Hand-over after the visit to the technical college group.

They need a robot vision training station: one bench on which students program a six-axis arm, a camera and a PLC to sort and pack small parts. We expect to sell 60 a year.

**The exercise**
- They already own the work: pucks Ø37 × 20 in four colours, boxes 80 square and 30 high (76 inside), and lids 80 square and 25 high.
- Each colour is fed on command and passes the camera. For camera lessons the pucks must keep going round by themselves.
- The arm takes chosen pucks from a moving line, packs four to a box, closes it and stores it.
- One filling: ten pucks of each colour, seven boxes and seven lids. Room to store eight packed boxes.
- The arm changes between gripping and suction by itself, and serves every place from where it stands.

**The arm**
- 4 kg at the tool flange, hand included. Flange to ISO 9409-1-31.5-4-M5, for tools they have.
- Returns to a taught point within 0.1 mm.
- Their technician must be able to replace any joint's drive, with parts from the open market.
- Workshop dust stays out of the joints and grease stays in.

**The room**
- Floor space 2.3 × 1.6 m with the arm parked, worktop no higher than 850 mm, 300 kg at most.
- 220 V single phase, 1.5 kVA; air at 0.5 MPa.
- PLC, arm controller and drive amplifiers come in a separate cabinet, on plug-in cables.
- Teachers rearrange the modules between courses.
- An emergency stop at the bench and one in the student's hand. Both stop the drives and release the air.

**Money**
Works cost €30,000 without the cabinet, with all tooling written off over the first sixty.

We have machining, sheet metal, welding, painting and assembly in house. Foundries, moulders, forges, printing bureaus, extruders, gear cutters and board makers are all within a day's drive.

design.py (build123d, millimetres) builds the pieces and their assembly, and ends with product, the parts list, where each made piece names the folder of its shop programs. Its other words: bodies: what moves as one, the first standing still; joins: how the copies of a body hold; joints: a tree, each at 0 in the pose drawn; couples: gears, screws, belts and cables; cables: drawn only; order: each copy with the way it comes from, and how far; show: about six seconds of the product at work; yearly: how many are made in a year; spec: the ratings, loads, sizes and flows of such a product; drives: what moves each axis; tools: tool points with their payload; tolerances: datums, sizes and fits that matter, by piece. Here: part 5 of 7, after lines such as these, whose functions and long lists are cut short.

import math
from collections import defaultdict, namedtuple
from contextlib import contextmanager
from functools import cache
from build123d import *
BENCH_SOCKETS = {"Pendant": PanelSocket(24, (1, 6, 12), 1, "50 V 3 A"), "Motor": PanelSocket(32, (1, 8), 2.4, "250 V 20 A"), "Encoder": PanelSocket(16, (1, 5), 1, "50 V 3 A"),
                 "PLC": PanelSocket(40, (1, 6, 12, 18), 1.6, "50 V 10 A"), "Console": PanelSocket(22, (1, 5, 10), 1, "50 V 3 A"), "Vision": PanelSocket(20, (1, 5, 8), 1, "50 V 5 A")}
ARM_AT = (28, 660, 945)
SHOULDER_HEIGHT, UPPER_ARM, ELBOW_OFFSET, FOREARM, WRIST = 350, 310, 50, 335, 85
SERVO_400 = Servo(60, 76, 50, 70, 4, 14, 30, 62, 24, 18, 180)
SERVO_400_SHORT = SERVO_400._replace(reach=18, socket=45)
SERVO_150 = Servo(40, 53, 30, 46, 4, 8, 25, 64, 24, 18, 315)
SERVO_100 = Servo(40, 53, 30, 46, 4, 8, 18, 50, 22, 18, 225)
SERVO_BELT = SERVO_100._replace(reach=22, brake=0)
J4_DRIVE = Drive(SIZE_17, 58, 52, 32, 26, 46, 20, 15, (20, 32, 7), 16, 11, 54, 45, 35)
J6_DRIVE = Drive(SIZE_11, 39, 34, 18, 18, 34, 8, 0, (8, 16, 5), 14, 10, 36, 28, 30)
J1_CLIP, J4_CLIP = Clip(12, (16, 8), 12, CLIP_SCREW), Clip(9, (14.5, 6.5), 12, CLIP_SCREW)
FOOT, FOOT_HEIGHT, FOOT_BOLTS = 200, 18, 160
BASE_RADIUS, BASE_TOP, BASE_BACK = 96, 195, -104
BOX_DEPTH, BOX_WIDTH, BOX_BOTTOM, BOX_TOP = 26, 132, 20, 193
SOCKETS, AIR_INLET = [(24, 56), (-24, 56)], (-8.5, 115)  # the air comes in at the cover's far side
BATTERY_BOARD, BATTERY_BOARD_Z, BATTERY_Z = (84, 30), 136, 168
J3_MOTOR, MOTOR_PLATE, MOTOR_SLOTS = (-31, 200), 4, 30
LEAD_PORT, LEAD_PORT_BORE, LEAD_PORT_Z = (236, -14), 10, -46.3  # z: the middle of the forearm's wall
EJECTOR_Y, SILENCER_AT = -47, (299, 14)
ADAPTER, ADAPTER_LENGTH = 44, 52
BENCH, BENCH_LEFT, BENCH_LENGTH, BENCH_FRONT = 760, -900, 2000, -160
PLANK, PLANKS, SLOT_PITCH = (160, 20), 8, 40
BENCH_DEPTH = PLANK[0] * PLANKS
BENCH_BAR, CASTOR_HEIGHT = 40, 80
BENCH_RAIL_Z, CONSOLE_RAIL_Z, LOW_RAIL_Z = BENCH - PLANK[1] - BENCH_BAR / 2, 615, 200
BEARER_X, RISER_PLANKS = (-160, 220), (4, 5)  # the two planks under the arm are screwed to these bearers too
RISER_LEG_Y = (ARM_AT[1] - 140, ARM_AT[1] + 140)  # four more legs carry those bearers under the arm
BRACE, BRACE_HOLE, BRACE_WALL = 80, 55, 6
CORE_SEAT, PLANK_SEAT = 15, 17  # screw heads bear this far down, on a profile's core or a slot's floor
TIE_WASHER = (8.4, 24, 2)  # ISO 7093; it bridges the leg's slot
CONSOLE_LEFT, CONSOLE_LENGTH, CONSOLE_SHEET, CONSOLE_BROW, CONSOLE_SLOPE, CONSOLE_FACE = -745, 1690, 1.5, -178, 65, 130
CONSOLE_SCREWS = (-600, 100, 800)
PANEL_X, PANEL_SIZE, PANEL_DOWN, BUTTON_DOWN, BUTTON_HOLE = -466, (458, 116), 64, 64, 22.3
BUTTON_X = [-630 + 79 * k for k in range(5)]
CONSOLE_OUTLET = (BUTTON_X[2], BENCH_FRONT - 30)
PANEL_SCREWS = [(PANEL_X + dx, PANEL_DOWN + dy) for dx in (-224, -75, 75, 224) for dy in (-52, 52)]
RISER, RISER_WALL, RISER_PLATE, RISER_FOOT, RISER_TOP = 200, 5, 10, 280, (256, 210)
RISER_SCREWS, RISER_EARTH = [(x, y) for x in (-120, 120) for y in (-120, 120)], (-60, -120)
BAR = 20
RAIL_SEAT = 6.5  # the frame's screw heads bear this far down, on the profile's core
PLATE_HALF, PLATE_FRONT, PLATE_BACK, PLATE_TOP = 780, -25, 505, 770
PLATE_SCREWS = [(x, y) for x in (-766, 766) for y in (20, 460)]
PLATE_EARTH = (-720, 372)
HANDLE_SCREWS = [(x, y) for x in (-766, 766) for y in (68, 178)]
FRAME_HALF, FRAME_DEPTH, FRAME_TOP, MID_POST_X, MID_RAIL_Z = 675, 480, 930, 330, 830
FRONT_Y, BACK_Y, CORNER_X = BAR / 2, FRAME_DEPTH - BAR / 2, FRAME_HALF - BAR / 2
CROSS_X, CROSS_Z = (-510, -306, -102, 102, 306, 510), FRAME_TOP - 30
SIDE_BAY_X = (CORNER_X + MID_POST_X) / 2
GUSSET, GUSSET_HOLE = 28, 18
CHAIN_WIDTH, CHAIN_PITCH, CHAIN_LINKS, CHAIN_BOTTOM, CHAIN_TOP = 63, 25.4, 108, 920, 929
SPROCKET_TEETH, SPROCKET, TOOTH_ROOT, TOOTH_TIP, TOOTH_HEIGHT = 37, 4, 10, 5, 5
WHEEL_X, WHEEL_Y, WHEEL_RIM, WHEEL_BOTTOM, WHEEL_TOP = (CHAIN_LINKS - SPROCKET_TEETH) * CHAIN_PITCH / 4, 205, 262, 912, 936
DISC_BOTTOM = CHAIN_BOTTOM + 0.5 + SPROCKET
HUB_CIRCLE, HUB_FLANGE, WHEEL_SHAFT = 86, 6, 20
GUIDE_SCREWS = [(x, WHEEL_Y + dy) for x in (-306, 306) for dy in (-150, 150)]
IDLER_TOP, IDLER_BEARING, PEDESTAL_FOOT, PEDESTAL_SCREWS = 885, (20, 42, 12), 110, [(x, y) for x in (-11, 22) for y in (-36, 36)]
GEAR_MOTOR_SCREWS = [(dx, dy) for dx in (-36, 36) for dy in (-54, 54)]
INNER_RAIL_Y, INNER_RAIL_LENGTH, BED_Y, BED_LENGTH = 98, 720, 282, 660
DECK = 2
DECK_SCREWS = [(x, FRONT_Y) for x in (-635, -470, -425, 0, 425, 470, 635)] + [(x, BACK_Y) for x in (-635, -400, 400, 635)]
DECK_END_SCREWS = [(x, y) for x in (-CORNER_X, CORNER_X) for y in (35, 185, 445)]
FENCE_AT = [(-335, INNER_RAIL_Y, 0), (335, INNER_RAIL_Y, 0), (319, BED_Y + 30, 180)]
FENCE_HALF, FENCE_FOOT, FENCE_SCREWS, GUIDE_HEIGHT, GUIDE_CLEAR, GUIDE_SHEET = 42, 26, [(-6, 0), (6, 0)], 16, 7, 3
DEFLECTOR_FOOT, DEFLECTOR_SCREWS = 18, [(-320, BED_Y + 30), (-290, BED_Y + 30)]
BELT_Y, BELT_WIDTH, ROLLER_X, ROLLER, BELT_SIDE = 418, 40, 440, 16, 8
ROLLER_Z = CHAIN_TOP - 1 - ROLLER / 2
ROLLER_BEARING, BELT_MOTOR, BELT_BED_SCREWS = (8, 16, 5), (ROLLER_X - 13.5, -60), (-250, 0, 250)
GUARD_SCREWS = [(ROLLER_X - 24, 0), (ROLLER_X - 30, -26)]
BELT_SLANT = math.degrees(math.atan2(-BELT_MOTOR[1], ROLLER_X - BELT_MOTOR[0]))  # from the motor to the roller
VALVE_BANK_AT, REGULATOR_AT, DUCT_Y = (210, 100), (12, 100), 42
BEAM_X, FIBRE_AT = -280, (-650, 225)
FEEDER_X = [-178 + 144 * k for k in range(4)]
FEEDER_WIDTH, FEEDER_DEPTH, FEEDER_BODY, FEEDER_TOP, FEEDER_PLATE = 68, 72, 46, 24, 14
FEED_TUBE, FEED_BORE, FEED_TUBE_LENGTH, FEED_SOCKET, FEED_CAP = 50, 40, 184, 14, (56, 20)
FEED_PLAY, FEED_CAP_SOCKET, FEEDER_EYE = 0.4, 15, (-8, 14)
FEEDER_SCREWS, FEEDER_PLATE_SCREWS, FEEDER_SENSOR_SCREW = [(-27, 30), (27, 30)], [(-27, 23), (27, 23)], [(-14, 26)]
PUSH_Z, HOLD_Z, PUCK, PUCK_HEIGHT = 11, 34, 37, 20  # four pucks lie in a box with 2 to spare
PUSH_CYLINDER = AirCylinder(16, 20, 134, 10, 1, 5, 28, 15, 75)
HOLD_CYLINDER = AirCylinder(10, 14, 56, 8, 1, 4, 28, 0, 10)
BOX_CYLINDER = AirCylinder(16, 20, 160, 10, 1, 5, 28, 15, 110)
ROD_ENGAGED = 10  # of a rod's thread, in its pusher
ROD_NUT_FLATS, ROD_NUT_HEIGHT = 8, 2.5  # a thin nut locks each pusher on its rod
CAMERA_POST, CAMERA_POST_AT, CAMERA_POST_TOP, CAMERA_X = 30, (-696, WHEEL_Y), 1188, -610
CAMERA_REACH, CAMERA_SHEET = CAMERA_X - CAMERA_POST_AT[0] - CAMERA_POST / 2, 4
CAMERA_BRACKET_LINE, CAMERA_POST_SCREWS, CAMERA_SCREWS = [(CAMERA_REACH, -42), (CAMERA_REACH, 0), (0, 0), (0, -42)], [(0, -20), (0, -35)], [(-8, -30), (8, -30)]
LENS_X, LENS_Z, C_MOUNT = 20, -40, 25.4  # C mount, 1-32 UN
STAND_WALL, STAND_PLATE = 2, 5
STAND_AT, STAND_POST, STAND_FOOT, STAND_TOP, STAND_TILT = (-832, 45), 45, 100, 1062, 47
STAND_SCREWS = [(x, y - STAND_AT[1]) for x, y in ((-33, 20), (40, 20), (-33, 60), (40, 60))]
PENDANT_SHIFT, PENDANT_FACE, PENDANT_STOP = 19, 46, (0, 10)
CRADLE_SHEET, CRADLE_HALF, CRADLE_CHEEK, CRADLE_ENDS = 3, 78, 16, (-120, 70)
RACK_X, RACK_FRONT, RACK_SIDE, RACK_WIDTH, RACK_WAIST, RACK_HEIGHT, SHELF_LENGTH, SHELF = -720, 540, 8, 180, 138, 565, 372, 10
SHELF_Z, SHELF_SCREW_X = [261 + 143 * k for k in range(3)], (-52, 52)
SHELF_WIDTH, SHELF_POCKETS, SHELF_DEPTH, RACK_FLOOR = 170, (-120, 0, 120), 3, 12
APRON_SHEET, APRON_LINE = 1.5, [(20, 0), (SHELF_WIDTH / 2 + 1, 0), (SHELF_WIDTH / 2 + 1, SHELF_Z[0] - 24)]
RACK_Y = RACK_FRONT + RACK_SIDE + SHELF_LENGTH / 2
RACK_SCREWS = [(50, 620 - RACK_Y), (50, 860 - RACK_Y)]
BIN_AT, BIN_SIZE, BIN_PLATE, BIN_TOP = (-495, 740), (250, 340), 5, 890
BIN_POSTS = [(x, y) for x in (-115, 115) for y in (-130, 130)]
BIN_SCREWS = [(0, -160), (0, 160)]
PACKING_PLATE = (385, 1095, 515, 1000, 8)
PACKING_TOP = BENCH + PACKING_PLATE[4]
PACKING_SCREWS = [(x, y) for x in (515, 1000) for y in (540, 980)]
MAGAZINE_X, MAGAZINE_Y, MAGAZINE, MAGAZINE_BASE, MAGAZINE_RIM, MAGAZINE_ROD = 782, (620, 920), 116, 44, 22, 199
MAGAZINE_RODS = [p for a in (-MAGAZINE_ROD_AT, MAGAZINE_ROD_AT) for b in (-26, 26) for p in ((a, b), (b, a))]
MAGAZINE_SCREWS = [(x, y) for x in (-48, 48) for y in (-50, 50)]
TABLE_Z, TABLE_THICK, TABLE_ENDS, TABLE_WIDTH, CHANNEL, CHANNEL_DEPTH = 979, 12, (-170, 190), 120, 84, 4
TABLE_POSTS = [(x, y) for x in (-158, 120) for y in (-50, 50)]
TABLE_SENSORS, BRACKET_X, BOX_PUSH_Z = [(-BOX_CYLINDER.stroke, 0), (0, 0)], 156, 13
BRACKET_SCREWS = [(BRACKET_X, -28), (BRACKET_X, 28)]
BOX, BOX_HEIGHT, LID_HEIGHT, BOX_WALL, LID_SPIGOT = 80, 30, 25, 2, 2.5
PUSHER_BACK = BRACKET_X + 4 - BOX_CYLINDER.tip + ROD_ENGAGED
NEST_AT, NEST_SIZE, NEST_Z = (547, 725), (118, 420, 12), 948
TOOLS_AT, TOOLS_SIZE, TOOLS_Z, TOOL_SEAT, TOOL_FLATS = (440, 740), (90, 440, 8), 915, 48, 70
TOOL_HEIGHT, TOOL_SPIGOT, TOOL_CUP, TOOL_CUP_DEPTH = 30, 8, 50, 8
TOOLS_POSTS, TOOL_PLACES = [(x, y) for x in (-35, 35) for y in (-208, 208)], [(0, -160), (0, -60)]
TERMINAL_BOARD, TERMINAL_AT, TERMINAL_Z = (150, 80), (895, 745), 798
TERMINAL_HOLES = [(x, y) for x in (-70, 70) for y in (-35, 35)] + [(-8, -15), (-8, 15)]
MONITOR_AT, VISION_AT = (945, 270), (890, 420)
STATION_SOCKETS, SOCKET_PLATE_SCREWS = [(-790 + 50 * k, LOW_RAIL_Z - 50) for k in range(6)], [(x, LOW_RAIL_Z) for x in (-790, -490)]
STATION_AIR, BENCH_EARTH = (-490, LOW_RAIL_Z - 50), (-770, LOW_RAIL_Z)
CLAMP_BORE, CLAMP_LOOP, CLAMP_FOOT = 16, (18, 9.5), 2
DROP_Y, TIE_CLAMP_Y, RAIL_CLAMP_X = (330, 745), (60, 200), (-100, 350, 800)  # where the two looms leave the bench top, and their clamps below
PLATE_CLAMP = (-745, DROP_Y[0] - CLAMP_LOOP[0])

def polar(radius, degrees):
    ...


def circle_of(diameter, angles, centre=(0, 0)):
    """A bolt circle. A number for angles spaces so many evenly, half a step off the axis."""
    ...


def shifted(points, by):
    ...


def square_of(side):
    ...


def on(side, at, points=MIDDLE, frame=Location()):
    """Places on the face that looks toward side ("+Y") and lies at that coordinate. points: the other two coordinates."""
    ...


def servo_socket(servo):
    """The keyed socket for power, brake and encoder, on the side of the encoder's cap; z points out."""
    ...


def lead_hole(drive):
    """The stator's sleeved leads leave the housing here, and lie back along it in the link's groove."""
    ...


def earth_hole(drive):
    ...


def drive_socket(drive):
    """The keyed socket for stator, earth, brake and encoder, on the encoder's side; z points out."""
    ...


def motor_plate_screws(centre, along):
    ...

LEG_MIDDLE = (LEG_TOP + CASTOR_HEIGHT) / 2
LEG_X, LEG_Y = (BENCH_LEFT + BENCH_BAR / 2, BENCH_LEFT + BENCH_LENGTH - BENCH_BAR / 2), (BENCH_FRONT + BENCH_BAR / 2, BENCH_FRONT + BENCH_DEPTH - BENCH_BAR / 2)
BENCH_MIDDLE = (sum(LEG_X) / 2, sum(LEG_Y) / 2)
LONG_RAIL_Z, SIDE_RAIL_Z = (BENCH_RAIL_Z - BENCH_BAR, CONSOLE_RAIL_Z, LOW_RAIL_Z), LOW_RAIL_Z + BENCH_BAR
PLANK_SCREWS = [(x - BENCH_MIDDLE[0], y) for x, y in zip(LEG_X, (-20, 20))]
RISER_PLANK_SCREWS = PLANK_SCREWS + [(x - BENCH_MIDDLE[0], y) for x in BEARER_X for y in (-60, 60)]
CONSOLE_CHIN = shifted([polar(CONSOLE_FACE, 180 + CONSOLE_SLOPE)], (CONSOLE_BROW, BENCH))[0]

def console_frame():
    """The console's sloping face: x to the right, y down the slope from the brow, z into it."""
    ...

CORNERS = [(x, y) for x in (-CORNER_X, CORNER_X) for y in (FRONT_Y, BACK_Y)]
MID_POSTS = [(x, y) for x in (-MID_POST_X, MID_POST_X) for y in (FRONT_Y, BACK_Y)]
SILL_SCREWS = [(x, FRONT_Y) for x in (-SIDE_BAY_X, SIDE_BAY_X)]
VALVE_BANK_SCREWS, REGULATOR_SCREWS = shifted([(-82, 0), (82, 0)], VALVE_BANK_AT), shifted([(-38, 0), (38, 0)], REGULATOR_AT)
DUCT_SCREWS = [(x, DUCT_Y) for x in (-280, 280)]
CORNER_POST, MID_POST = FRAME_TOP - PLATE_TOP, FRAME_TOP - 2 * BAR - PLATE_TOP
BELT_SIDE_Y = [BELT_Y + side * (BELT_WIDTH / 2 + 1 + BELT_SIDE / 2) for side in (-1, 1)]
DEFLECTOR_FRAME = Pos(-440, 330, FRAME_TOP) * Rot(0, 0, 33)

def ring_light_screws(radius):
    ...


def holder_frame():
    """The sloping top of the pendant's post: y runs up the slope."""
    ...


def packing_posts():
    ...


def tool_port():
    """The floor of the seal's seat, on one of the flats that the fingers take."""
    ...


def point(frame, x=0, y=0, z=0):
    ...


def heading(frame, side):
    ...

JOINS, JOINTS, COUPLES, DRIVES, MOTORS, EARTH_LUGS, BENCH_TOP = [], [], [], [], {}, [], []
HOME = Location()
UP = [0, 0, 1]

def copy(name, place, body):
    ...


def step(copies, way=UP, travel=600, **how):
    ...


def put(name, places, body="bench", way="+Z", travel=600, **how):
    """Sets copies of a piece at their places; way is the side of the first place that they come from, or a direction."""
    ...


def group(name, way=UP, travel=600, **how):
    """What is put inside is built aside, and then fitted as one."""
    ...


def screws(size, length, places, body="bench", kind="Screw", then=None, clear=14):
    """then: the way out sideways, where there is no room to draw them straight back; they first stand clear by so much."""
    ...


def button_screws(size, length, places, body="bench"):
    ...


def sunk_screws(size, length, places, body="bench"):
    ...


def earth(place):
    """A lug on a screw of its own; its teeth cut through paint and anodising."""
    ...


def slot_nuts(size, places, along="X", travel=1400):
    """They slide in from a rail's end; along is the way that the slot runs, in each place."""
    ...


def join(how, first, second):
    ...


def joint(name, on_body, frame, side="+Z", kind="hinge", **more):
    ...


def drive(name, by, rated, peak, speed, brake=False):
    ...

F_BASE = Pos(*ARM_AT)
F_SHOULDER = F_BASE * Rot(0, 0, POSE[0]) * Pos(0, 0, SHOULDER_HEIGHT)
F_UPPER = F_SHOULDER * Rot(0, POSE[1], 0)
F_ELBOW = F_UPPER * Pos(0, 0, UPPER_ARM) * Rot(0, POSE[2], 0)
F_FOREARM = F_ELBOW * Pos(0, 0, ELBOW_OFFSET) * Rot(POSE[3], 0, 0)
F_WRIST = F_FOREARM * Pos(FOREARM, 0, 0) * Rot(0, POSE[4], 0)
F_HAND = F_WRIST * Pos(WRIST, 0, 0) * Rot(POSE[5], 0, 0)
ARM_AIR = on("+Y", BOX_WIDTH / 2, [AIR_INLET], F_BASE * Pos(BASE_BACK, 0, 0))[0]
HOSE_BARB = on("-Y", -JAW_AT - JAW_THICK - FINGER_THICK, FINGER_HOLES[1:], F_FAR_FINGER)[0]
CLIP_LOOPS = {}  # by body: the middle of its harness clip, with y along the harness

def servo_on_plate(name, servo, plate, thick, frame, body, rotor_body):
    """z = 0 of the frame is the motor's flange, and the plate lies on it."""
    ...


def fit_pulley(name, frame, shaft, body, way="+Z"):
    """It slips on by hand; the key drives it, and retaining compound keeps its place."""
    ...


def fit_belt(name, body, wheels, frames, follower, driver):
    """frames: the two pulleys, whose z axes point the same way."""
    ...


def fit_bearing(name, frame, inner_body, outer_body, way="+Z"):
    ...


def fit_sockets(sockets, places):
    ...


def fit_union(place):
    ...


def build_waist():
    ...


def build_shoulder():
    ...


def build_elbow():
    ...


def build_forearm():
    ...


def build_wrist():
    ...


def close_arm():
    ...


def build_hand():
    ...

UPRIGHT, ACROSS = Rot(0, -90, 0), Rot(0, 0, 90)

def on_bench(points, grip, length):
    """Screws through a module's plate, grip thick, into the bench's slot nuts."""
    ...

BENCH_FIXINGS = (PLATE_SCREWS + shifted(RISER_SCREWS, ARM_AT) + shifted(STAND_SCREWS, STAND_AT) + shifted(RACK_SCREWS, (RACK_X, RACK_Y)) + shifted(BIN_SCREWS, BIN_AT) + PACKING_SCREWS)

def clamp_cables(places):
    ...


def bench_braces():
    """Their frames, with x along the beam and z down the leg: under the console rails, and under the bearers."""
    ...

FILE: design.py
def build_bench():
    rail_y, half = BENCH_MIDDLE[1], BENCH_BAR / 2
    legs, riser_legs = [(x, y) for x in LEG_X for y in LEG_Y], [(x, y) for x in BEARER_X for y in RISER_LEG_Y]
    along, across = bench_braces()
    in_beam, in_leg = Pos(BRACE_HOLE, 0, 0), Pos(0, 0, BRACE_HOLE) * Rot(0, 90, 0)
    put("Bench rail", [Pos(BENCH_MIDDLE[0], y, z) for y in LEG_Y for z in LONG_RAIL_Z])
    slot_nuts(6, on("-Y", BENCH_FRONT, [(x, CONSOLE_RAIL_Z) for x in CONSOLE_SCREWS] + SOCKET_PLATE_SCREWS), travel=2000)
    stud, rail_clamps = on("+Y", BENCH_FRONT + BENCH_BAR, [BENCH_EARTH]), on("+Y", BENCH_FRONT + BENCH_BAR, [(x, LOW_RAIL_Z) for x in RAIL_CLAMP_X])
    slot_nuts(6, stud + rail_clamps, travel=2000)
    earth(stud[0])
    bearer_screws = [(x, y) for x in BEARER_X for y in LEG_Y]
    slot_nuts(8, on("+Z", BENCH_RAIL_Z - half, bearer_screws) + [b * in_beam for b in along], travel=2000)
    for x, side in zip(LEG_X, ("-X", "+X")):
        put("Bench leg", [Pos(x, y, LEG_MIDDLE) * Rot(0, 0, 180 * (side == "+X")) * UPRIGHT for y in LEG_Y], way=heading(HOME, side))
    put("Riser leg", [Pos(x, y, LEG_MIDDLE) * UPRIGHT for x, y in riser_legs], way=UP)
    slot_nuts(8, [b * in_leg for b in along + across], travel=200)
    for x, side, out in zip(LEG_X, ("-X", "+X"), (-1, 1)):
        screws(8, 50, on(side, x + out * (half - CORE_SEAT), [(y, z) for y in LEG_Y for z in LONG_RAIL_Z]))
    tie_clamps = [Pos(x, y, SIDE_RAIL_Z + half) * Rot(0, 0, 180 * (x > 0)) for x, y in zip(LEG_X, TIE_CLAMP_Y)]
    with group("bench ties"):
        put("Bench tie", [Pos(x, rail_y, SIDE_RAIL_Z) * ACROSS for x in LEG_X], travel=100)
        slot_nuts(6, tie_clamps, "Y")
    for side, y in (("-Y", BENCH_FRONT), ("+Y", BENCH_FRONT + BENCH_DEPTH)):
        washers = on(side, y, [(x, SIDE_RAIL_Z) for x in LEG_X])
        put("Tie washer", washers, travel=20)
        screws(8, 60, [place * Pos(0, 0, TIE_WASHER[2]) for place in washers])
    put("Castor", [Pos(x, y, 0) * Rot(0, 0, 180 * (x > 0)) for x, y in legs + riser_legs], way="-Z", travel=40)
    put("Bench bearer", [Pos(x, rail_y, BENCH_RAIL_Z) * ACROSS for x in (*LEG_X, *BEARER_X)])
    planks = [((BENCH_MIDDLE[0], BENCH_FRONT + (k + 0.5) * PLANK[0]), k in RISER_PLANKS) for k in range(PLANKS)]
    plank_screws = [p for at, under_arm in planks for p in shifted(RISER_PLANK_SCREWS if under_arm else PLANK_SCREWS, at)]
    edge_clamps = [on(side, x, [(y - CLAMP_LOOP[0], BENCH_RAIL_Z)])[0] for side, x, y in zip(("-X", "+X"), (BENCH_LEFT, BENCH_LEFT + BENCH_LENGTH), DROP_Y)]
    slot_nuts(6, on("+Z", BENCH - PLANK[1], plank_screws), "Y")
    slot_nuts(6, edge_clamps)
    slot_nuts(8, [b * in_beam for b in across])
    screws(8, 40, on("+Z", BENCH_RAIL_Z + half - CORE_SEAT, legs))
    screws(8, 35, on("+Z", BENCH_RAIL_Z + half - CORE_SEAT, bearer_screws))
    for braces, way in ((along, [0, 1, 0]), (across, [1, 0, 0])):
        put("Bench brace", braces, way=way, travel=60)
        screws(8, 16, [b * seat * Pos(0, 0, BRACE_WALL) for b in braces for seat in (in_beam, in_leg)], then=[60 * v for v in way], clear=34)
    for clamps in ([c * Rot(0, 0, -90) for c in rail_clamps], tie_clamps, edge_clamps[:1], edge_clamps[1:]):
        clamp_cables(clamps)
    for at, under_arm in planks:
        BENCH_TOP.extend(put("Riser plank" if under_arm else "Bench plank", Pos(*at, BENCH - PLANK[1] / 2)))
    screws(6, 12, on("+Z", BENCH - PLANK_SEAT, plank_screws))
    slot_nuts(6, on("+Z", BENCH, BENCH_FIXINGS), travel=2100)


def build_console():
    face = console_frame()
    with group("console", [0, -1, 0], 200):
        shell = put("Console", HOME) + put("Console floor", HOME, way="+Y")
        join("weld", shell[:1], shell[1:])
        join("weld", put("Console end", [Pos(x, 0, 0) for x in (CONSOLE_LEFT, CONSOLE_LEFT + CONSOLE_LENGTH - CONSOLE_SHEET)], way=[0, 1, 0]), shell)
        put("Grommet", Pos(*CONSOLE_OUTLET, CONSOLE_CHIN[1] - CONSOLE_SHEET / 2), way="-Z", travel=20)
        with group("button plate", heading(face, "-Z"), 100):
            put("Button plate", face * Pos(0, 0, -CONSOLE_SHEET))
            for name, place in zip(("Reset", "Start", "Stop", "Run", "Emergency"), on("-Z", -CONSOLE_SHEET - 2, [(x, BUTTON_DOWN) for x in BUTTON_X], face)):
                step([copy(f"{name} body", place, "bench"), copy(f"{name} cap", place, "bench")], heading(place, "+Z"), 60)
                put("Button nut", place * Pos(0, 0, -8), way="-Z", travel=40)
        put("Tapping screw", on("-Z", -CONSOLE_SHEET - 2, PANEL_SCREWS, face), travel=14)
    button_screws(6, 10, on("-Y", BENCH_FRONT - CONSOLE_SHEET, [(x, CONSOLE_RAIL_Z) for x in CONSOLE_SCREWS]))
    with group("socket plate", [0, -1, 0], 100):
        put("Socket plate", Pos(0, BENCH_FRONT, 0))
        fit_sockets(BENCH_SOCKETS, on("-Y", BENCH_FRONT - 3, STATION_SOCKETS))
        fit_union(on("-Y", BENCH_FRONT - 3, [STATION_AIR])[0])
    button_screws(6, 12, on("-Y", BENCH_FRONT - 3, SOCKET_PLATE_SCREWS))


# ---------------------------------------------------------------- the conveyor
def build_front_frame():
    """The front posts and the middle rails, joined by corner brackets."""
    put("Corner post", [Pos(x, FRONT_Y, PLATE_TOP + CORNER_POST / 2) * ACROSS * UPRIGHT for x in (-CORNER_X, CORNER_X)], way=UP)
    put("Middle post", [Pos(x, FRONT_Y, PLATE_TOP + MID_POST / 2) * UPRIGHT for x in (-MID_POST_X, MID_POST_X)], way=UP)
    corners = [(side * x, side * way) for side in (-1, 1) for x, way in ((CORNER_X - BAR / 2, -1), (MID_POST_X + BAR / 2, 1), (MID_POST_X - BAR / 2, -1))]
    brackets = [Plane((x, FRONT_Y, MID_RAIL_Z + up * BAR / 2), (way, 0, 0), (0, 0, up)).location for x, way in corners for up in (-1, 1)]
    put("Slot nut M4", [b * Pos(0, 0, GUSSET_HOLE) * Rot(0, 90, 0) for b in brackets], way=UP, travel=200)
    with group("middle rails", [0, -1, 0], 100):
        put("Side rail", [Pos(x, FRONT_Y, MID_RAIL_Z) for x in (-SIDE_BAY_X, SIDE_BAY_X)])
        put("Middle rail", Pos(0, FRONT_Y, MID_RAIL_Z))
        put("Slot nut M4", [b * Pos(GUSSET_HOLE, 0, 0) for b in brackets], way=[1, 0, 0], travel=1400)
    put("Gusset", brackets, way=[0, -1, 0], travel=60)
    screws(4, 8, [b * on(side, 3, [at])[0] for b in brackets for side, at in (("+Z", (GUSSET_HOLE, 0)), ("+X", (0, GUSSET_HOLE)))], then=[0, -60, 0])


def build_frame():
    top = FRAME_TOP
    put("Side rail", [Pos(x, FRONT_Y, PLATE_TOP + BAR / 2) for x in (-SIDE_BAY_X, SIDE_BAY_X)])
    screws(5, 25, on("+Z", PLATE_TOP + BAR, SILL_SCREWS))
    with group("front frame"):
        build_front_frame()
    put("Corner post", [Pos(x, BACK_Y, PLATE_TOP + CORNER_POST / 2) * Rot(0, 0, -90) * UPRIGHT for x in (-CORNER_X, CORNER_X)], way=UP)
    put("Middle post", [Pos(x, BACK_Y, PLATE_TOP + MID_POST / 2) * UPRIGHT for x in (-MID_POST_X, MID_POST_X)], way=UP)
    post = put("Camera post", Pos(*CAMERA_POST_AT, (PLATE_TOP + CAMERA_POST_TOP) / 2) * UPRIGHT, way=UP)
    sunk_screws(5, 25, on("-Z", BENCH, CORNERS + MID_POSTS))
    sunk_screws(8, 25, on("-Z", BENCH, [CAMERA_POST_AT]))
    for y, turn, points in ((FRONT_Y, 0, DECK_SCREWS[:7]), (BACK_Y, 180, DECK_SCREWS[7:] + [(BEAM_X, BACK_Y)])):
        with group(f"top rail {turn}"):
            put("Top rail", Pos(0, y, top - BAR) * Rot(0, 0, turn))
            slot_nuts(4, on("+Z", top, points))
    screws(5, 45, on("+Z", top - RAIL_SEAT, MID_POSTS))
    with group("end rails"):
        put("End rail", [Pos(x, FRAME_DEPTH / 2, top - BAR) * ACROSS for x in (-CORNER_X, CORNER_X)])
        slot_nuts(4, on("+Z", top, DECK_END_SCREWS + [(-CORNER_X, FIBRE_AT[1])]), "Y", 500)
    with group("cross rails"):
        put("Cross rail", [Pos(x, FRAME_DEPTH / 2, CROSS_Z) * ACROSS for x in CROSS_X])
        slot_nuts(4, on("+Z", CROSS_Z + BAR / 2, GUIDE_SCREWS + INNER_SCREWS + BED_SCREWS), "Y", 500)
        slot_nuts(3, on("+Z", CROSS_Z + BAR / 2, BELT_BAR_SCREWS), "Y", 500)
    ends = [(x, top - drop) for x in (-CORNER_X, CORNER_X) for drop in (10, 30)] + [(x, CROSS_Z) for x in CROSS_X]
    screws(5, 25, on("-Y", RAIL_SEAT, ends) + on("+Y", FRAME_DEPTH - RAIL_SEAT, ends))
    return post


INNER_SCREWS, BED_SCREWS = [(x, INNER_RAIL_Y) for x in CROSS_X[2:4]], [(x, BED_Y - 30) for x in CROSS_X[1::3]]
BELT_BAR_SCREWS = [(x, y) for x in CROSS_X[1::3] for y in BELT_SIDE_Y]


def build_underside():
    for name, at, points in (("Valve bank", VALVE_BANK_AT, VALVE_BANK_SCREWS), ("Regulator", REGULATOR_AT, REGULATOR_SCREWS)):
        put(name, Pos(*at, PLATE_TOP))
        screws(4, 12, on("+Z", PLATE_TOP + 4, points))
    earth(Pos(*PLATE_EARTH, PLATE_TOP) * Rot(0, 0, 180))
    clamp_cables([Pos(*PLATE_CLAMP, PLATE_TOP) * ACROSS])
    put("Duct", Pos(0, DUCT_Y, PLATE_TOP))
    screws(4, 8, on("+Z", PLATE_TOP + 2, DUCT_SCREWS))
    put("Handle", [Pos(x, (HANDLE_SCREWS[0][1] + HANDLE_SCREWS[1][1]) / 2, PLATE_TOP) for x, _ in HANDLE_SCREWS[::2]])
    screws(6, 16, on("+Z", PLATE_TOP + 8, HANDLE_SCREWS))
    left, right = (Pos(x, WHEEL_Y, PLATE_TOP) for x in (-WHEEL_X, WHEEL_X))
    motor = step([copy("Gear motor", left, "bench"), copy("Gear motor shaft", left, "chain wheel")])
    screws(6, 16, on("+Z", 8, GEAR_MOTOR_SCREWS, left))
    with group("idler"):
        pedestal = put("Idler pedestal", right)
        rings = [fit_bearing("Idler", right * Pos(0, 0, z), "idler wheel", "bench", way) for z, way in ((52, "-Z"), (IDLER_TOP - PLATE_TOP - IDLER_BEARING[2], "+Z"))]
        shaft = put("Idler shaft", right, "idler wheel")
    join("press", [r[0] for r in rings], shaft)
    join("press", [r[1] for r in rings], pedestal)
    screws(6, 16, on("+Z", 8, PEDESTAL_SCREWS, right))
    joint("chain wheel", "bench", left, "-Z")
    joint("idler wheel", "bench", right, "-Z")
    drive("chain wheel", motor, 12, 24, 70)


def build_chain():
    put("Chain guide", Pos(0, 0, CROSS_Z + BAR / 2))
    sunk_screws(4, 16, on("+Z", CHAIN_BOTTOM, GUIDE_SCREWS))
    fences = [Pos(x, y, FRAME_TOP) * Rot(0, 0, turn) for x, y, turn in FENCE_AT]
    fence_screws = [on("+Z", 0, FENCE_SCREWS, f) for f in fences]
    with group("inner rail"):
        put("Inner rail", Pos(0, INNER_RAIL_Y, FRAME_TOP - BAR / 2))
        slot_nuts(4, fence_screws[0] + fence_screws[1])
    with group("feeder bed"):
        put("Feeder bed", Pos(0, BED_Y, FRAME_TOP - BAR / 2))
        slot_nuts(4, on("+Z", FRAME_TOP, DEFLECTOR_SCREWS + [p for x in FEEDER_X for p in shifted(FEEDER_SCREWS, (x, BED_Y))]) + fence_screws[2])
    screws(4, 18, on("+Z", FRAME_TOP - RAIL_SEAT, INNER_SCREWS + BED_SCREWS))
    wheels = []
    for x, body in ((-WHEEL_X, "chain wheel"), (WHEEL_X, "idler wheel")):
        top = Pos(x, WHEEL_Y, WHEEL_TOP)
        put("Wheel key", Pos(x, WHEEL_Y, PLATE_TOP), body, "+X", 20)
        with group(body):
            wheels += put("Sprocket", Pos(x, WHEEL_Y, DISC_BOTTOM - SPROCKET) * Rot(0, 0, 180 * (x < 0)), body)
            put("Chain wheel", Pos(x, WHEEL_Y, DISC_BOTTOM), body)
            put("Wheel hub", top, body)
            sunk_screws(5, 25, on("+Z", HUB_FLANGE, circle_of(HUB_CIRCLE, 4), top), body)
        put("Wheel cap", top * Pos(0, 0, HUB_FLANGE), body)
        sunk_screws(6, 16, on("+Z", 14, frame=top), body)
    chain = put("Chain", HOME, in_place="wound")
    COUPLES.append({"follows": "idler wheel", "drive": "chain wheel", "between": wheels[::-1], "belt": chain[0]})
    put("Fence", fences)
    screws(4, 8, [p * Pos(0, 0, GUIDE_SHEET) for pair in fence_screws for p in pair])


def build_straight_belt():
    axes = {"belt idler": -ROLLER_X, "belt roller": ROLLER_X}
    frames = {name: on("+Y", BELT_Y, [(x, ROLLER_Z)])[0] for name, x in axes.items()}
    half = BELT_WIDTH / 2 + 1
    with group("straight belt"):
        put("Belt bed", Pos(0, BELT_Y, ROLLER_Z))
        rollers = put("Idler roller", frames["belt idler"], "belt idler") + put("Drive roller", frames["belt roller"], "belt roller")
        belt = put("Carrying belt", frames["belt idler"] * Pos(0, 0, -BELT_WIDTH / 2), in_place="wound")
        for name, y, side, z in (("Front belt bar", BELT_SIDE_Y[0], "-Y", -half - ROLLER_BEARING[2]), ("Rear belt bar", BELT_SIDE_Y[1], "+Y", half)):
            side_bar = put(name, Pos(0, y, ROLLER_Z), way=side, travel=60)
            sunk_screws(4, 16, on(side, y + BELT_SIDE / 2 * (1 if side == "+Y" else -1), [(x, ROLLER_Z) for x in BELT_BED_SCREWS]))
            for (body, frame), shaft in zip(frames.items(), rollers):
                inner, outer = fit_bearing("Roller", frame * Pos(0, 0, z), body, "bench", side[0] + "Z")
                join("press", [inner], [shaft])
                join("glue", [outer], side_bar)  # retaining compound
        motor_frame = on("+Y", BELT_Y + half - MOTOR_PLATE, shifted([BELT_MOTOR], (0, ROLLER_Z)))[0] * Rot(0, 0, -BELT_SLANT)
        with group("belt motor", [0, -1, 0], 60):
            motor = servo_on_plate("Belt", SERVO_BELT, "Small motor plate", MOTOR_PLATE, motor_frame, "bench", "belt motor")
        pulley_frames = [frames["belt roller"] * Pos(0, 0, half + BELT_SIDE + 2), motor_frame * Pos(0, 0, MOTOR_PLATE + BELT_SIDE + 2)]
        pulleys = [fit_pulley("Roller pulley", pulley_frames[0], rollers[1], "belt roller"), fit_pulley("Small pulley", pulley_frames[1], motor[1], "belt motor")]
        fit_belt("Roller belt", "bench", pulleys, pulley_frames, "belt motor", "belt roller")
        screws(4, 10, on("-Z", 0, motor_plate_screws((0, 0), 0), motor_frame))
        guard = Pos(0, BELT_Y + half + BELT_SIDE, ROLLER_Z)
        put("Belt guard", guard, way="+Y", travel=40)
        screws(3, 10, on("+Y", 4, GUARD_SCREWS, guard))
    sunk_screws(3, 25, on("+Z", FRAME_TOP, BELT_BAR_SCREWS))
    for name, frame in (*frames.items(), ("belt motor", motor_frame)):
        joint(name, "bench", frame)
    COUPLES.append({"follows": "belt idler", "drive": "belt roller", "between": rollers, "belt": belt[0]})
    drive("belt roller", motor, 0.3, 0.9, 1400)


def fit_cylinder(name, air, frame, body):
    parts = step([copy(f"{name} cylinder", frame, "bench"), copy(f"{name} piston", frame, body)], heading(frame, "-Z"), 40)
    joint(body, "bench", frame, kind="slide", range=[0, air.stroke])
    force = 0.5 * math.pi * air.bore ** 2 / 4
    drive(body, parts, round(0.8 * force), round(force), 200)
    if air.thread:
        put("Rod nut", frame * Pos(0, 0, air.tip - ROD_ENGAGED - ROD_NUT_HEIGHT), body, travel=20)


def loose_stack(name, piece, places):
    """Work that only lies in a magazine."""
    stack = [put(piece, place, name, UP) for place in places]
    for lower, upper in zip(stack, stack[1:]):
        join("rests", upper, lower)
    joint(name, "bench", places[0], kind="slide", range=[0, 260], loose=True)


def build_feeders():
    for k, x in enumerate(FEEDER_X, 1):
        at = Pos(x, BED_Y, FRAME_TOP)
        front = at * Pos(0, -FEEDER_DEPTH / 2, 0)
        with group(f"feeder {k}"):
            put("Feeder plate", front)
            fit_cylinder("Push", PUSH_CYLINDER, on("+Y", -FEEDER_PLATE, [(0, PUSH_Z)], front)[0], f"pusher {k}")
            fit_cylinder("Hold", HOLD_CYLINDER, on("+Y", -FEEDER_PLATE, [(0, HOLD_Z)], front)[0], f"holder {k}")
            put("Puck pusher", front * Pos(0, PUSH_CYLINDER.tip - FEEDER_PLATE - ROD_ENGAGED, PUSH_Z), f"pusher {k}", "+Y", 40)
            put("Feeder body", at, way="+Y", travel=100)
            screws(4, 25, on("-Y", -FEEDER_PLATE, FEEDER_PLATE_SCREWS, front))
            sensor = at * Plane((-FEEDER_WIDTH / 2, *FEEDER_SENSOR_SCREW[0]), (0, 1, 0), (-1, 0, 0)).location
            put("Feeder sensor", sensor, travel=30)
            screws(4, 12, on("+Z", 7, frame=sensor))
        put("Feeder top", at * Pos(0, 0, FEEDER_BODY))
        screws(4, 70, on("+Z", FEEDER_BODY + FEEDER_TOP - 5, FEEDER_SCREWS, at))
        foot = at * Pos(0, 0, FEEDER_BODY + FEEDER_TOP - FEED_SOCKET)
        cap = foot * Pos(0, 0, FEED_TUBE_LENGTH - FEED_CAP_SOCKET)
        put("Feed tube", foot * Rot(0, 0, 45 if k == 4 else -12))
        screws(4, 10, on("+Y", FEED_TUBE / 2 + 10, [(0, FEED_SOCKET / 2)], foot), kind="Set screw")
        put("Tube cap", cap)
        screws(3, 3, on("+Y", FEED_TUBE / 2 + 3, [(0, FEED_CAP_SOCKET / 2)], cap), kind="Set screw")


def build_camera(post):
    mount = Pos(CAMERA_POST_AT[0] + CAMERA_POST / 2, CAMERA_POST_AT[1], CAMERA_POST_TOP)
    put("Slot nut M4", [p * Rot(0, 0, 90) for p in on("+X", 0, CAMERA_POST_SCREWS, mount)], way=UP, travel=60)
    join("press", put("Post cap", Pos(*CAMERA_POST_AT, CAMERA_POST_TOP)), post)
    put("Camera bracket", mount, way="+X", travel=100)
    screws(4, 10, on("+X", CAMERA_SHEET, CAMERA_POST_SCREWS, mount))
    camera = mount * Pos(CAMERA_REACH, 0, 0)
    put("Camera", camera, way="+X", travel=60)
    screws(3, 8, on("-X", CAMERA_REACH - CAMERA_SHEET, CAMERA_SCREWS, mount))
    put("Lens", camera * Pos(LENS_X, 0, LENS_Z), way="-Z", travel=40)
    light = camera * Pos(LENS_X, 0, LENS_Z - 32)
    put("Ring light", light, way="-Z", travel=40)
    screws(3, 20, [light * p for p in ring_light_screws(18 + 20)])  # their tips bear on the lens


def build_conveyor():
    with group("conveyor"):
        put("Conveyor plate", Pos(0, 0, BENCH))
        build_underside()
        post = build_frame()
        build_straight_belt()
        build_chain()
        put("Deflector", DEFLECTOR_FRAME)
        screws(4, 8, on("+Z", FRAME_TOP + GUIDE_SHEET, DEFLECTOR_SCREWS))
        put("Deck", Pos(0, 0, FRAME_TOP))
        screws(4, 8, on("+Z", FRAME_TOP + DECK, DECK_SCREWS + DECK_END_SCREWS))
        sensors = Pos(BEAM_X, BACK_Y, FRAME_TOP + DECK) * Rot(0, 0, -90), Pos(-CORNER_X, FIBRE_AT[1], FRAME_TOP + DECK)
        put("Beam sensor", sensors[0])
        put("Fibre sensor", sensors[1])
        screws(4, 14, [s * Pos(0, 0, 7) for s in sensors])
        build_feeders()
        build_camera(post)
    on_bench(PLATE_SCREWS, PLATE_TOP - BENCH, 20)


# ---------------------------------------------------------------- the other modules
def build_rack():
    at = Pos(RACK_X, RACK_Y, BENCH)
    with group("rack"):
        put("Rack side", at * Pos(0, -SHELF_LENGTH / 2 - RACK_SIDE, 0))
        put("Rack floor", at * Pos(0, 0, RACK_FLOOR / 2), way="+Y")
        put("Rack apron", at * Pos(0, 0, RACK_FLOOR), way="+Y")
        put("Rack shelf", [at * Pos(0, 0, z) for z in SHELF_Z], way="+Y")
        put("Rack side", at * Pos(0, SHELF_LENGTH / 2 + RACK_SIDE, 0) * Rot(0, 0, 180), way="-Y")
        points = [(x, z) for x in SHELF_SCREW_X for z in (RACK_FLOOR / 2, *SHELF_Z)]
        sunk_screws(5, 20, on("-Y", -SHELF_LENGTH / 2 - RACK_SIDE, points, at) + on("+Y", SHELF_LENGTH / 2 + RACK_SIDE, points, at))
    on_bench(shifted(RACK_SCREWS, (RACK_X, RACK_Y)), RACK_FLOOR + APRON_SHEET, 25)
    at = Pos(*BIN_AT, BENCH)
    with group("bin frame"):
        put("Bin plate", at)
        put("Bin post", [at * Pos(x, y, (BIN_PLATE + BIN_TOP - BAR - BENCH) / 2) * UPRIGHT for x, y in BIN_POSTS], way=UP)
        sunk_screws(5, 20, on("-Z", 0, BIN_POSTS, at))
    on_bench(shifted(BIN_SCREWS, BIN_AT), BIN_PLATE, 16)
    join("rests", put("Bin", at * Pos(0, 0, BIN_PLATE)), ["Bin plate-1"])
    rails, reach = BIN_TOP - BAR / 2 - BENCH, (BIN_SIZE[1] - BAR) / 2
    with group("bin rim"):
        put("Bin end", [at * Pos(0, y, rails) for y in (-reach, reach)])
        put("Bin side", [at * Pos(x, 0, rails) * Rot(0, 0, math.copysign(90, x)) for x, _ in BIN_POSTS[::2]], way=UP)
        screws(5, 25, [p for side, x in (("-X", RAIL_SEAT - BIN_SIZE[0] / 2), ("+X", BIN_SIZE[0] / 2 - RAIL_SEAT)) for p in on(side, x, [(-reach, rails), (reach, rails)], at)])
    screws(5, 25, on("+Z", BIN_TOP - BENCH - RAIL_SEAT, BIN_POSTS, at))


def build_magazine(k, y):
    at = Pos(MAGAZINE_X, y, TABLE_Z)
    with group(f"magazine {k}"):
        put("Magazine table", at)
        put("Cylinder bracket", at * Pos(BRACKET_X, 0, -CHANNEL_DEPTH))
        screws(5, 16, on("-Z", -TABLE_THICK, BRACKET_SCREWS, at))
        nose = on("-X", BRACKET_X + 4, [(0, BOX_PUSH_Z - CHANNEL_DEPTH)], at)[0]
        fit_cylinder("Box", BOX_CYLINDER, nose * Rot(0, 0, 180), f"magazine pusher {k}")
        put("Box pusher", at * Pos(PUSHER_BACK, 0, BOX_PUSH_Z - CHANNEL_DEPTH), f"magazine pusher {k}", path=[[-20, 0, 0], [0, 0, 100]])
        base = put("Magazine base", at)
        screws(5, 20, on("-Z", -TABLE_THICK, MAGAZINE_SCREWS, at))
        put("Barrel sensor", on("+Z", 0, TABLE_SENSORS, at), way="-Z", travel=30)
        rods = put("Magazine rod", on("+Z", MAGAZINE_BASE, MAGAZINE_RODS, at))
        join("press", rods, base + put("Magazine rim", at * Pos(0, 0, MAGAZINE_BASE + MAGAZINE_ROD)))
    screws(5, 20, on("+Z", -5, TABLE_POSTS, at))


def build_packing():
    tables, nest, tools = packing_posts()
    with group("packing side"):
        put("Packing plate", Pos(0, 0, BENCH))
        for name, points, top in (("Table post", tables, TABLE_Z - TABLE_THICK), ("Nest post", nest, NEST_Z - NEST_SIZE[2]), ("Tools post", tools, TOOLS_Z - TOOLS_SIZE[2])):
            put(name, [Pos(x, y, (PACKING_TOP + top) / 2) * UPRIGHT for x, y in points], way=UP)
        sunk_screws(5, 20, on("-Z", BENCH, tables + nest + tools))
    on_bench(PACKING_SCREWS, PACKING_PLATE[4], 20)
    board = Pos(*TERMINAL_AT, TERMINAL_Z)
    put("Tall pillar", on("+Z", PACKING_TOP, shifted(TERMINAL_HOLES, TERMINAL_AT)))
    put("Terminal board", board)
    screws(3, 6, on("+Z", 1.6, TERMINAL_HOLES, board))
    for k, y in enumerate(MAGAZINE_Y, 1):
        build_magazine(k, y)
    put("Nest", Pos(*NEST_AT, NEST_Z))
    screws(5, 20, on("+Z", NEST_Z - 5, nest))
    stand = put("Tool stand", Pos(*TOOLS_AT, TOOLS_Z))
    screws(5, 20, on("+Z", TOOLS_Z, tools))
    for k, place in enumerate(on("+Z", TOOLS_Z, shifted(TOOL_PLACES, TOOLS_AT)), 1):
        with group(f"suction tool {k}"):
            holder = put("Tool holder", place)
            join("rests", holder, stand)
            join("glue", put("Port seal", place * tool_port()[0], travel=10), holder)
            put("Suction cup", place * Pos(0, 0, -TOOL_SPIGOT), way="-Z", travel=30)
    for name, (x, y) in (("Monitor", MONITOR_AT), ("Vision controller", VISION_AT)):
        join("rests", put(name, Pos(x, y, BENCH)), [BENCH_TOP[(y + dy - BENCH_FRONT) // PLANK[0]] for dy in (-60, 60)])


F_PENDANT = holder_frame() * Pos(PENDANT_SHIFT, 0, CRADLE_SHEET)


def build_pendant():
    frame = holder_frame()
    with group("pendant stand"):
        post = put("Stand post", Pos(*STAND_AT, STAND_TOP))
        holder = put("Stand holder", frame)
        join("weld", put("Stand foot", Pos(*STAND_AT, BENCH), way="-Z") + holder, post)
        join("weld", put("Stand hook", F_PENDANT), holder)
    on_bench(shifted(STAND_SCREWS, STAND_AT), STAND_PLATE, 16)
    step([copy(name, F_PENDANT, "pendant") for name in ("Pendant", "Pendant guard", "Pendant screen", "Pendant keys", "Pendant collar", "Pendant stop")], heading(frame, "+Z"), 100)
    joint("pendant", "bench", F_PENDANT, kind="slide", range=[0, 60], loose=True)


def build_robot():
    foot = Pos(ARM_AT[0], ARM_AT[1], BENCH)
    with group("riser"):
        tube = put("Riser tube", foot * Pos(0, 0, RISER_PLATE))
        join("weld", put("Riser foot", foot, way="-Z") + put("Riser top", F_BASE * Pos(0, 0, -RISER_PLATE)), tube)
    on_bench(shifted(RISER_SCREWS, ARM_AT), RISER_PLATE, 20)
    earth(foot * Pos(*RISER_EARTH, RISER_PLATE) * Rot(0, 0, -90))
    with group("arm", travel=900):
        for build in (build_waist, build_shoulder, build_elbow, build_forearm, build_wrist, close_arm, build_hand):
            build()
    for side in (-1, 1):
        screws(8, 30, on("+Z", FOOT_HEIGHT - 1, [p for p in square_of(FOOT_BOLTS) if p[1] * side > 0], F_BASE), then=[0, 60 * side, 0])

def load_work():
    for k, x in enumerate(FEEDER_X, 1):
        loose_stack(f"pucks {k}", "Puck", [Pos(x, BED_Y, FRAME_TOP + n * PUCK_HEIGHT) for n in range(5)])
    floor = TABLE_Z - CHANNEL_DEPTH
    loose_stack("lids", "Lid", [Pos(MAGAZINE_X, MAGAZINE_Y[0], floor + n * LID_HEIGHT) for n in range(4)])
    loose_stack("boxes", "Box", [Pos(MAGAZINE_X, MAGAZINE_Y[1], floor + n * BOX_HEIGHT) for n in range(4)])


for build in (build_bench, build_console, build_conveyor, build_rack, build_packing, build_pendant, build_robot, load_work):
    build()


# ================================================================ cables and air tubes
# The robot controller, the PLC and the two conveyor drives stand in a cabinet of their own and are left out, with the 10 A mains breaker and the 30 mA earth-leakage trip.
# 200 V servo bus, 32 A peak in all: the controller's six amplifiers, the servo socket (18 phases, earth and 7 brake lines on 31 contacts of 13 A), a loom to each of J1 to J6 (8 A peak for 400 W, under 4 A for the others).
# 24 V, 2 A: the controller's brake outputs, the same socket and looms, to the arm's six brakes. Either emergency stop opens the servo contactor and drops the brakes.
# 5 V, 1 A: the controller's encoder supply, the signal socket (12 data lines, 3 for the battery board and 7 for the hand on 32 contacts), plain copper across the battery board, the looms, the six encoders.
# 3.6 V, 0.2 mA: the battery, the board's resistor and diode, a core of its own in each loom, the encoders' backup inputs.
# A loom is eleven fluoropolymer cores in a thin sleeve: phases and earth (600 V; AWG 22 for 400 W, else AWG 26), a brake pair (AWG 26) and five screened encoder cores (AWG 28). Its contacts go into their plug once it is threaded.
# The arm's looms, its hand cable and its polyurethane air tube are of robot grade, rated for a torsion of 720 degrees a metre each way.
# Between the clips of J1 and of J4 they lie unbound and greased, also in the guides. In each clip a turn of silicone tape binds them, and the lining squeezes them; the tape isn't drawn
# 24 V, 0.5 A: the controller's hand outputs and inputs, the signal socket, the hand cable to the hand valves, and from their block a lead to the gripper's reed switches.
# 220 V three-phase, 0.5 A, from the inverter to the gear motor, and 200 V, 2.4 A peak, from its amplifier to the belt servo, which has no brake: the motor socket (7 of 9 contacts). The stop contactor cuts both.
# 5 V, 0.2 A: the belt amplifier's encoder input, the encoder socket (5 of 6 contacts), the belt servo's encoder. The amplifier passes the count on to the robot for tracking.
# Earth: a core in each motor's cable, which at J4 and J6 ends on a screw in the motor housing, and a wire each from the motor socket to the bench's frame, the conveyor plate and the arm's riser.
# 24 V, 2 A: the PLC's supply, the PLC socket (32 of 37 contacts), the terminal board with its 2 A fuse, and from there sixteen sensors (10 W), the ring light (3 W) and the monitor (18 W).
# 24 V, 0.5 A: the PLC's outputs, fed through the safety relay, the PLC socket, the terminal board, the ten valves of the bank.
# 24 V, 3 A, fused in the cabinet: the vision socket (13 of 14 contacts) and one cable to the vision controller, with the PLC's trigger and Ethernet for the results to PLC and robot. The controller gives the camera its 12 V.
# 24 V, 0.3 A: the PLC's inputs and the safety relay, the console socket (14 of 16 contacts), the console's buttons, lamp and emergency stop, and the dump valve. The pendant has the pendant socket.
# Air, 0.5 MPa: the union under the bench, the regulator, its dump valve, the valve bank, two tubes to each cylinder; from the bank's far end to the union on the arm, and through the arm to the hand valves.
# Either emergency stop drops the dump valve, which vents all ten cylinders; the hand valves' non-return valve keeps the gripper shut.
# One hand valve works the gripper through two tubes. The other feeds the ejector, whose vacuum goes back through the block and on to the far finger and the suction tool.
CABLES = []
LEAD, GREY_LEAD, RED_TUBE, ORANGE_TUBE = "black rubber", "#b8bcb8 plastic", "#e0381c plastic", "#f07020 plastic"
REED_LEADS, EARTH_WIRE = ("#2850a0 plastic", "#6a4020 plastic"), "#8fae20 plastic"
HARNESS, HEAVY_HARNESS = 4, 5  # diameters of the arm's looms; the heavy ones feed the 400 W motors


def run(body, frame, *points):
    return [(body, Vector(point(frame, *p))) for p in points]


def fixed(*points):
    return run("bench", HOME, *points)


def legs_of(route):
    return [b[1] - a[1] for a, b in zip(route, route[1:])]


def straight(ends):
    """Two points between which a cable is kept straight; each takes that direction as its own."""
    return [(body, at, legs_of(ends)[0].normalized()) for body, at in ends]


def clipped(body, clip, way=1):
    """Through a body's harness clip, along its y or against it."""
    return straight(run(body, CLIP_LOOPS[body], (0, -way * clip.width / 2, 0), (0, way * clip.width / 2, 0)))


def ways(route):
    """The direction at each point: its own if it has one, and else it halves the turn there."""
    legs = [leg.normalized() for leg in legs_of(route)]
    return [own[0] if own else (a + b).normalized() for (_, _, *own), a, b in zip(route, legs[:1] + legs, legs + legs[-1:])]


def lay(diameter, finish, stations):
    CABLES.append({"d": diameter, "finish": finish, "through": [[body, [round(v, 2) for v in at], [round(v, 4) for v in way]] for body, at, way in stations]})


def cable(diameter, finish, *runs):
    """A cable that curves through its points."""
    route = sum(runs, [])
    lay(diameter, finish, [(*station[:2], way) for station, way in zip(route, ways(route))])


def laid(diameter, finish, *runs):
    """A cable that runs straight from corner to corner, and rounds each."""
    route = sum(runs, [])
    legs = legs_of(route)
    stations = [(*route[0], legs[0].normalized())]
    for (body, corner), into, out in zip(route[1:], legs, legs[1:]):
        short = min(12 * diameter, 0.47 * into.length, 0.47 * out.length)
        stations += [(body, corner - into.normalized() * short, into.normalized()), (body, corner + out.normalized() * short, out.normalized())]
    lay(diameter, finish, stations + [(*route[-1], legs[-1].normalized())])


def strand(route, offset, across=(1, 0, 0)):
    """One cable of a bundle, which keeps its place beside the route."""
    across, places = Vector(across), []
    for (body, at, *own), way in zip(route, ways(route)):
        across = (across - way * across.dot(way)).normalized()
        places.append((body, at + across * offset[0] + way.cross(across) * offset[1], *own))
    return places


def plugged(servo, motor, body):
    """The last two points of a cable that ends in a servo's socket."""
    return run(body, MOTORS[motor] * servo_socket(servo), (0, 0, 9), (0, 0, 0))


def drive_plug(unit, motor):
    return MOTORS[motor] * Pos(0, 0, -unit.length - unit.brake) * drive_socket(unit)


def wire_arm():
    behind_sockets = BASE_BACK - BOX_DEPTH + 14
    to_base_clip = run("bench", F_BASE, (behind_sockets, *SOCKETS[0]), (-92, 34, 56), (-77, 46, 72), (-68, 49, 77))
    j1_loop = run("bench", F_BASE, (5, 45, 82), (33, 43, 71), (57, 37, 54), (71, 21, 34), (66, -3, 19), (45, -23, 22), (22, -27, 40), (8, -19, 65), (1, -6, 92))
    j1_guide = straight(run("bench", F_BASE, (0, 0, 118)) + run("shoulder", F_SHOULDER, (0, 0, -169)))
    j1_twist = clipped("bench", J1_CLIP, -1) + j1_loop + j1_guide + run("shoulder", F_SHOULDER, (-3, -4.3, -156.3)) + clipped("shoulder", J1_CLIP, -1)
    to_shoulder = to_base_clip + j1_twist
    to_cheek = to_shoulder + run("shoulder", F_SHOULDER, (-25, -34, -146), (-28, -42, -133), (-26, -53, -125))
    to_upper = run("shoulder", F_SHOULDER, (-22, -72, -120), (-22, -85, -104), (-12, -88, -60), (-2, -86, -20), (0, -68, -2))
    to_upper += run("upper arm", F_UPPER, (0, -42, 0), (-4, -24, 24), (-18, -24, 100), (-31, -28, 150))
    to_elbow = to_upper + run("upper arm", F_UPPER, (-31, -46, 176), (-31, -70, 186), (-28, -82, 215), (-14, -82, 262), (-3, -82, 290), (0, -66, 308)) + run("elbow", F_ELBOW, (3, -48, 2))
    j4_loop = run("elbow", F_ELBOW, (5, -9, -21), (-5, 4, -25), (-18, 14, -23), (-32, 20, -14), (-42, 21, 0), (-46, 17, 16), (-43, 10, 32), (-32, 3, 45))
    j4_guide = straight(run("elbow", F_ELBOW, (-14, 0, ELBOW_OFFSET)) + run("forearm", F_FOREARM, (100, 0, 0)))
    j4_twist = clipped("elbow", J4_CLIP, -1) + j4_loop + j4_guide + clipped("forearm", J4_CLIP, -1)
    to_forearm = to_elbow + j4_twist
    # The places in the bundle of the J5 loom, the hand cable, the J6 loom, the air tube, and the looms of J2, J3 and J4
    round_bundle = [polar(4.3, 293), polar(0.5, 45), polar(4.3, 349), polar(4.3, 45), polar(3.8, 225), polar(4.3, 101), polar(4.3, 157)]  # as far as the cheek
    bundle = square_of(HARNESS + 0.1) + [polar(1.48 * HARNESS, a) for a in (0, 90, 180)]  # the inner four go on through the J4 shaft

    def through_j1(k, route):
        """The kth cable of the bundle, from the servo socket as far as the route goes."""
        return strand(to_cheek, round_bundle[k], (0, 0, 1))[:len(route)]

    def through(k, route):
        """The same, on past the cheek."""
        return through_j1(k, to_cheek) + strand(to_forearm, bundle[k])[:len(route)]

    cable(HEAVY_HARNESS, LEAD, run("bench", F_BASE, (behind_sockets, 24, 46), (-100, 34, 42), (-76, 46, 34), (-44, 48, 22)), plugged(SERVO_400_SHORT, "J1 motor", "bench"))
    cable(HEAVY_HARNESS, LEAD, through_j1(4, to_shoulder), run("shoulder", F_SHOULDER, (-29, -35, -154), (-26, -43, -149)), plugged(SERVO_400, "J2 motor", "shoulder"))
    cable(HARNESS, LEAD, through(5, to_upper)[:-1], run("upper arm", F_UPPER, (-6, -30, 150)), plugged(SERVO_150, "J3 motor", "upper arm"))
    cable(HARNESS, LEAD, through(6, to_elbow), run("elbow", F_ELBOW, (-7, -33, 6), (-24, -27, 19), (-28, -35, 40), (-14, -39, 49)), run("elbow", drive_plug(J4_DRIVE, "J4 input"), (0, 0, 0)))
    cable(HARNESS, LEAD, through(0, to_forearm), run("forearm", F_FOREARM, (189, -6, 4), (190, -23, 25), (194, -32, 26)), plugged(SERVO_100, "J5 motor", "forearm"))
    cable(HARNESS, LEAD, through(2, to_forearm), run("forearm", F_FOREARM, (191, -5, -5), (194, -26, -10), (197, -46, -11), (212, -55, -12), (260, -55, -10), (308, -56, -4), (331, -47, 0)),
          run("wrist", F_WRIST, (3, -32, 0)), run("wrist", drive_plug(J6_DRIVE, "J6 input"), (0, 0, 0)))
    for unit, motor, body in ((J4_DRIVE, "J4 input", "elbow"), (J6_DRIVE, "J6 input", "wrist")):
        frame, plug = MOTORS[motor], drive_plug(unit, motor)
        cable(2, LEAD, run(body, frame * lead_hole(unit)[0], (0, 0, -2), (0, 1, 2), (0, 6, 3.3), (0, 18, 3)), run(body, plug, (1.2, -8, 0), (1.2, -4, -1)))
        cable(1.2, EARTH_WIRE, run(body, frame * earth_hole(unit)[0], (0, 7, 0.6), (-0.6, 11, 0.8)), run(body, plug, (-1.2, -4, -1.5)))
    from_signal_socket = run("bench", F_BASE, (behind_sockets, *SOCKETS[1]), (-107, -12, 55), (-91, 21, 62))
    cable(3, LEAD, from_signal_socket, through(1, to_forearm)[2:], run("forearm", F_FOREARM, (188, -1, 8), (190, -2, 18), (185, -3, 38), (184, -3, 52), (184, -3, 67)))
    from_union = run("bench", ARM_AIR, (0, 0, -14), (0, 0, -22)) + run("bench", F_BASE, (-112, 34, 100), (-104, 38, 76))
    cable(HARNESS, ORANGE_TUBE, from_union, through(3, to_forearm)[2:], run("forearm", F_FOREARM, (187, 3, 5), (191, 3, 16), (185, 3, 38), (184, 3, 52), (184, 3, 67)))
    cable(2, LEAD, run("bench", F_BASE, (-112, -24, 66), (-112, -22, 96), (-114, -20, BATTERY_BOARD_Z - 9)))
    cable(2, LEAD, run("bench", F_BASE, (-112, -14, 66), (-114, -8, 100), (-121, -10, BATTERY_BOARD_Z - 6), (-121, -17, BATTERY_BOARD_Z + 6), (-115, -20, BATTERY_BOARD_Z + 8)))
    for y, finish in ((19, RED_TUBE), (21, LEAD)):
        cable(1.4, finish, run("bench", F_BASE, (-114, y, BATTERY_Z - 9), (-114, y, BATTERY_BOARD_Z + 8)))
    cable(HARNESS, ORANGE_TUBE, run("forearm", F_FOREARM, (213, -26, 80), (232, -28, 82), (250, -24, 104), (238, -26, 130), (212, -30, 112), (218, -40, 80), (238, EJECTOR_Y, 70)))
    cable(HARNESS, ORANGE_TUBE, run("forearm", F_FOREARM, (213, -14, 80), (238, -14, 96), (240, -20, 140), (250, -30, 160), (263, -42, 134), (266, EJECTOR_Y, 105)))
    # The loop to the hand is long enough to lie a full turn round the adapter, either way, with J5 at the end of its range
    to_hand = run("forearm", F_FOREARM, (191, 0, 67), (191, 0, 46), (198, -1, 0), (202, -10, -26), (224, -14, -28), (*LEAD_PORT, -37), (*LEAD_PORT, -53), (248, -12, -65), (310, -6, -62), (372, 0, -72),
                  (392, 6, -92), (368, 24, -96), (352, 62, -56), (314, 96, -30), (318, 110, 12), (364, 84, 22)) + run("hand", F_HAND, (-26, 30, -34), (-6, 4, -35), (16, 0, -32))
    reed, vacuum, *jaws = (strand(to_hand, offset) for offset in square_of(2.05))
    cable(2, LEAD, reed, run("hand", F_HAND, (36, 0, -28), (ADAPTER_LENGTH, 0, -23)))
    cable(2, LEAD, vacuum, run("hand", F_HAND, (34, 24, -30), (48, 54, -18)), run("far finger", HOSE_BARB, (-110, 0, 7), (-40, 0, 4), (-8, 0, 4)))
    for y, tube in zip((-14, 14), jaws):
        cable(2, LEAD, tube, run("hand", F_HAND, (32, y, -23), (40, 1.8 * y, 0), (38, y, 28), (36, y, 56), (46, y, 60), (ADAPTER_LENGTH, y, 40), (ADAPTER_LENGTH + 14, y, 31)))
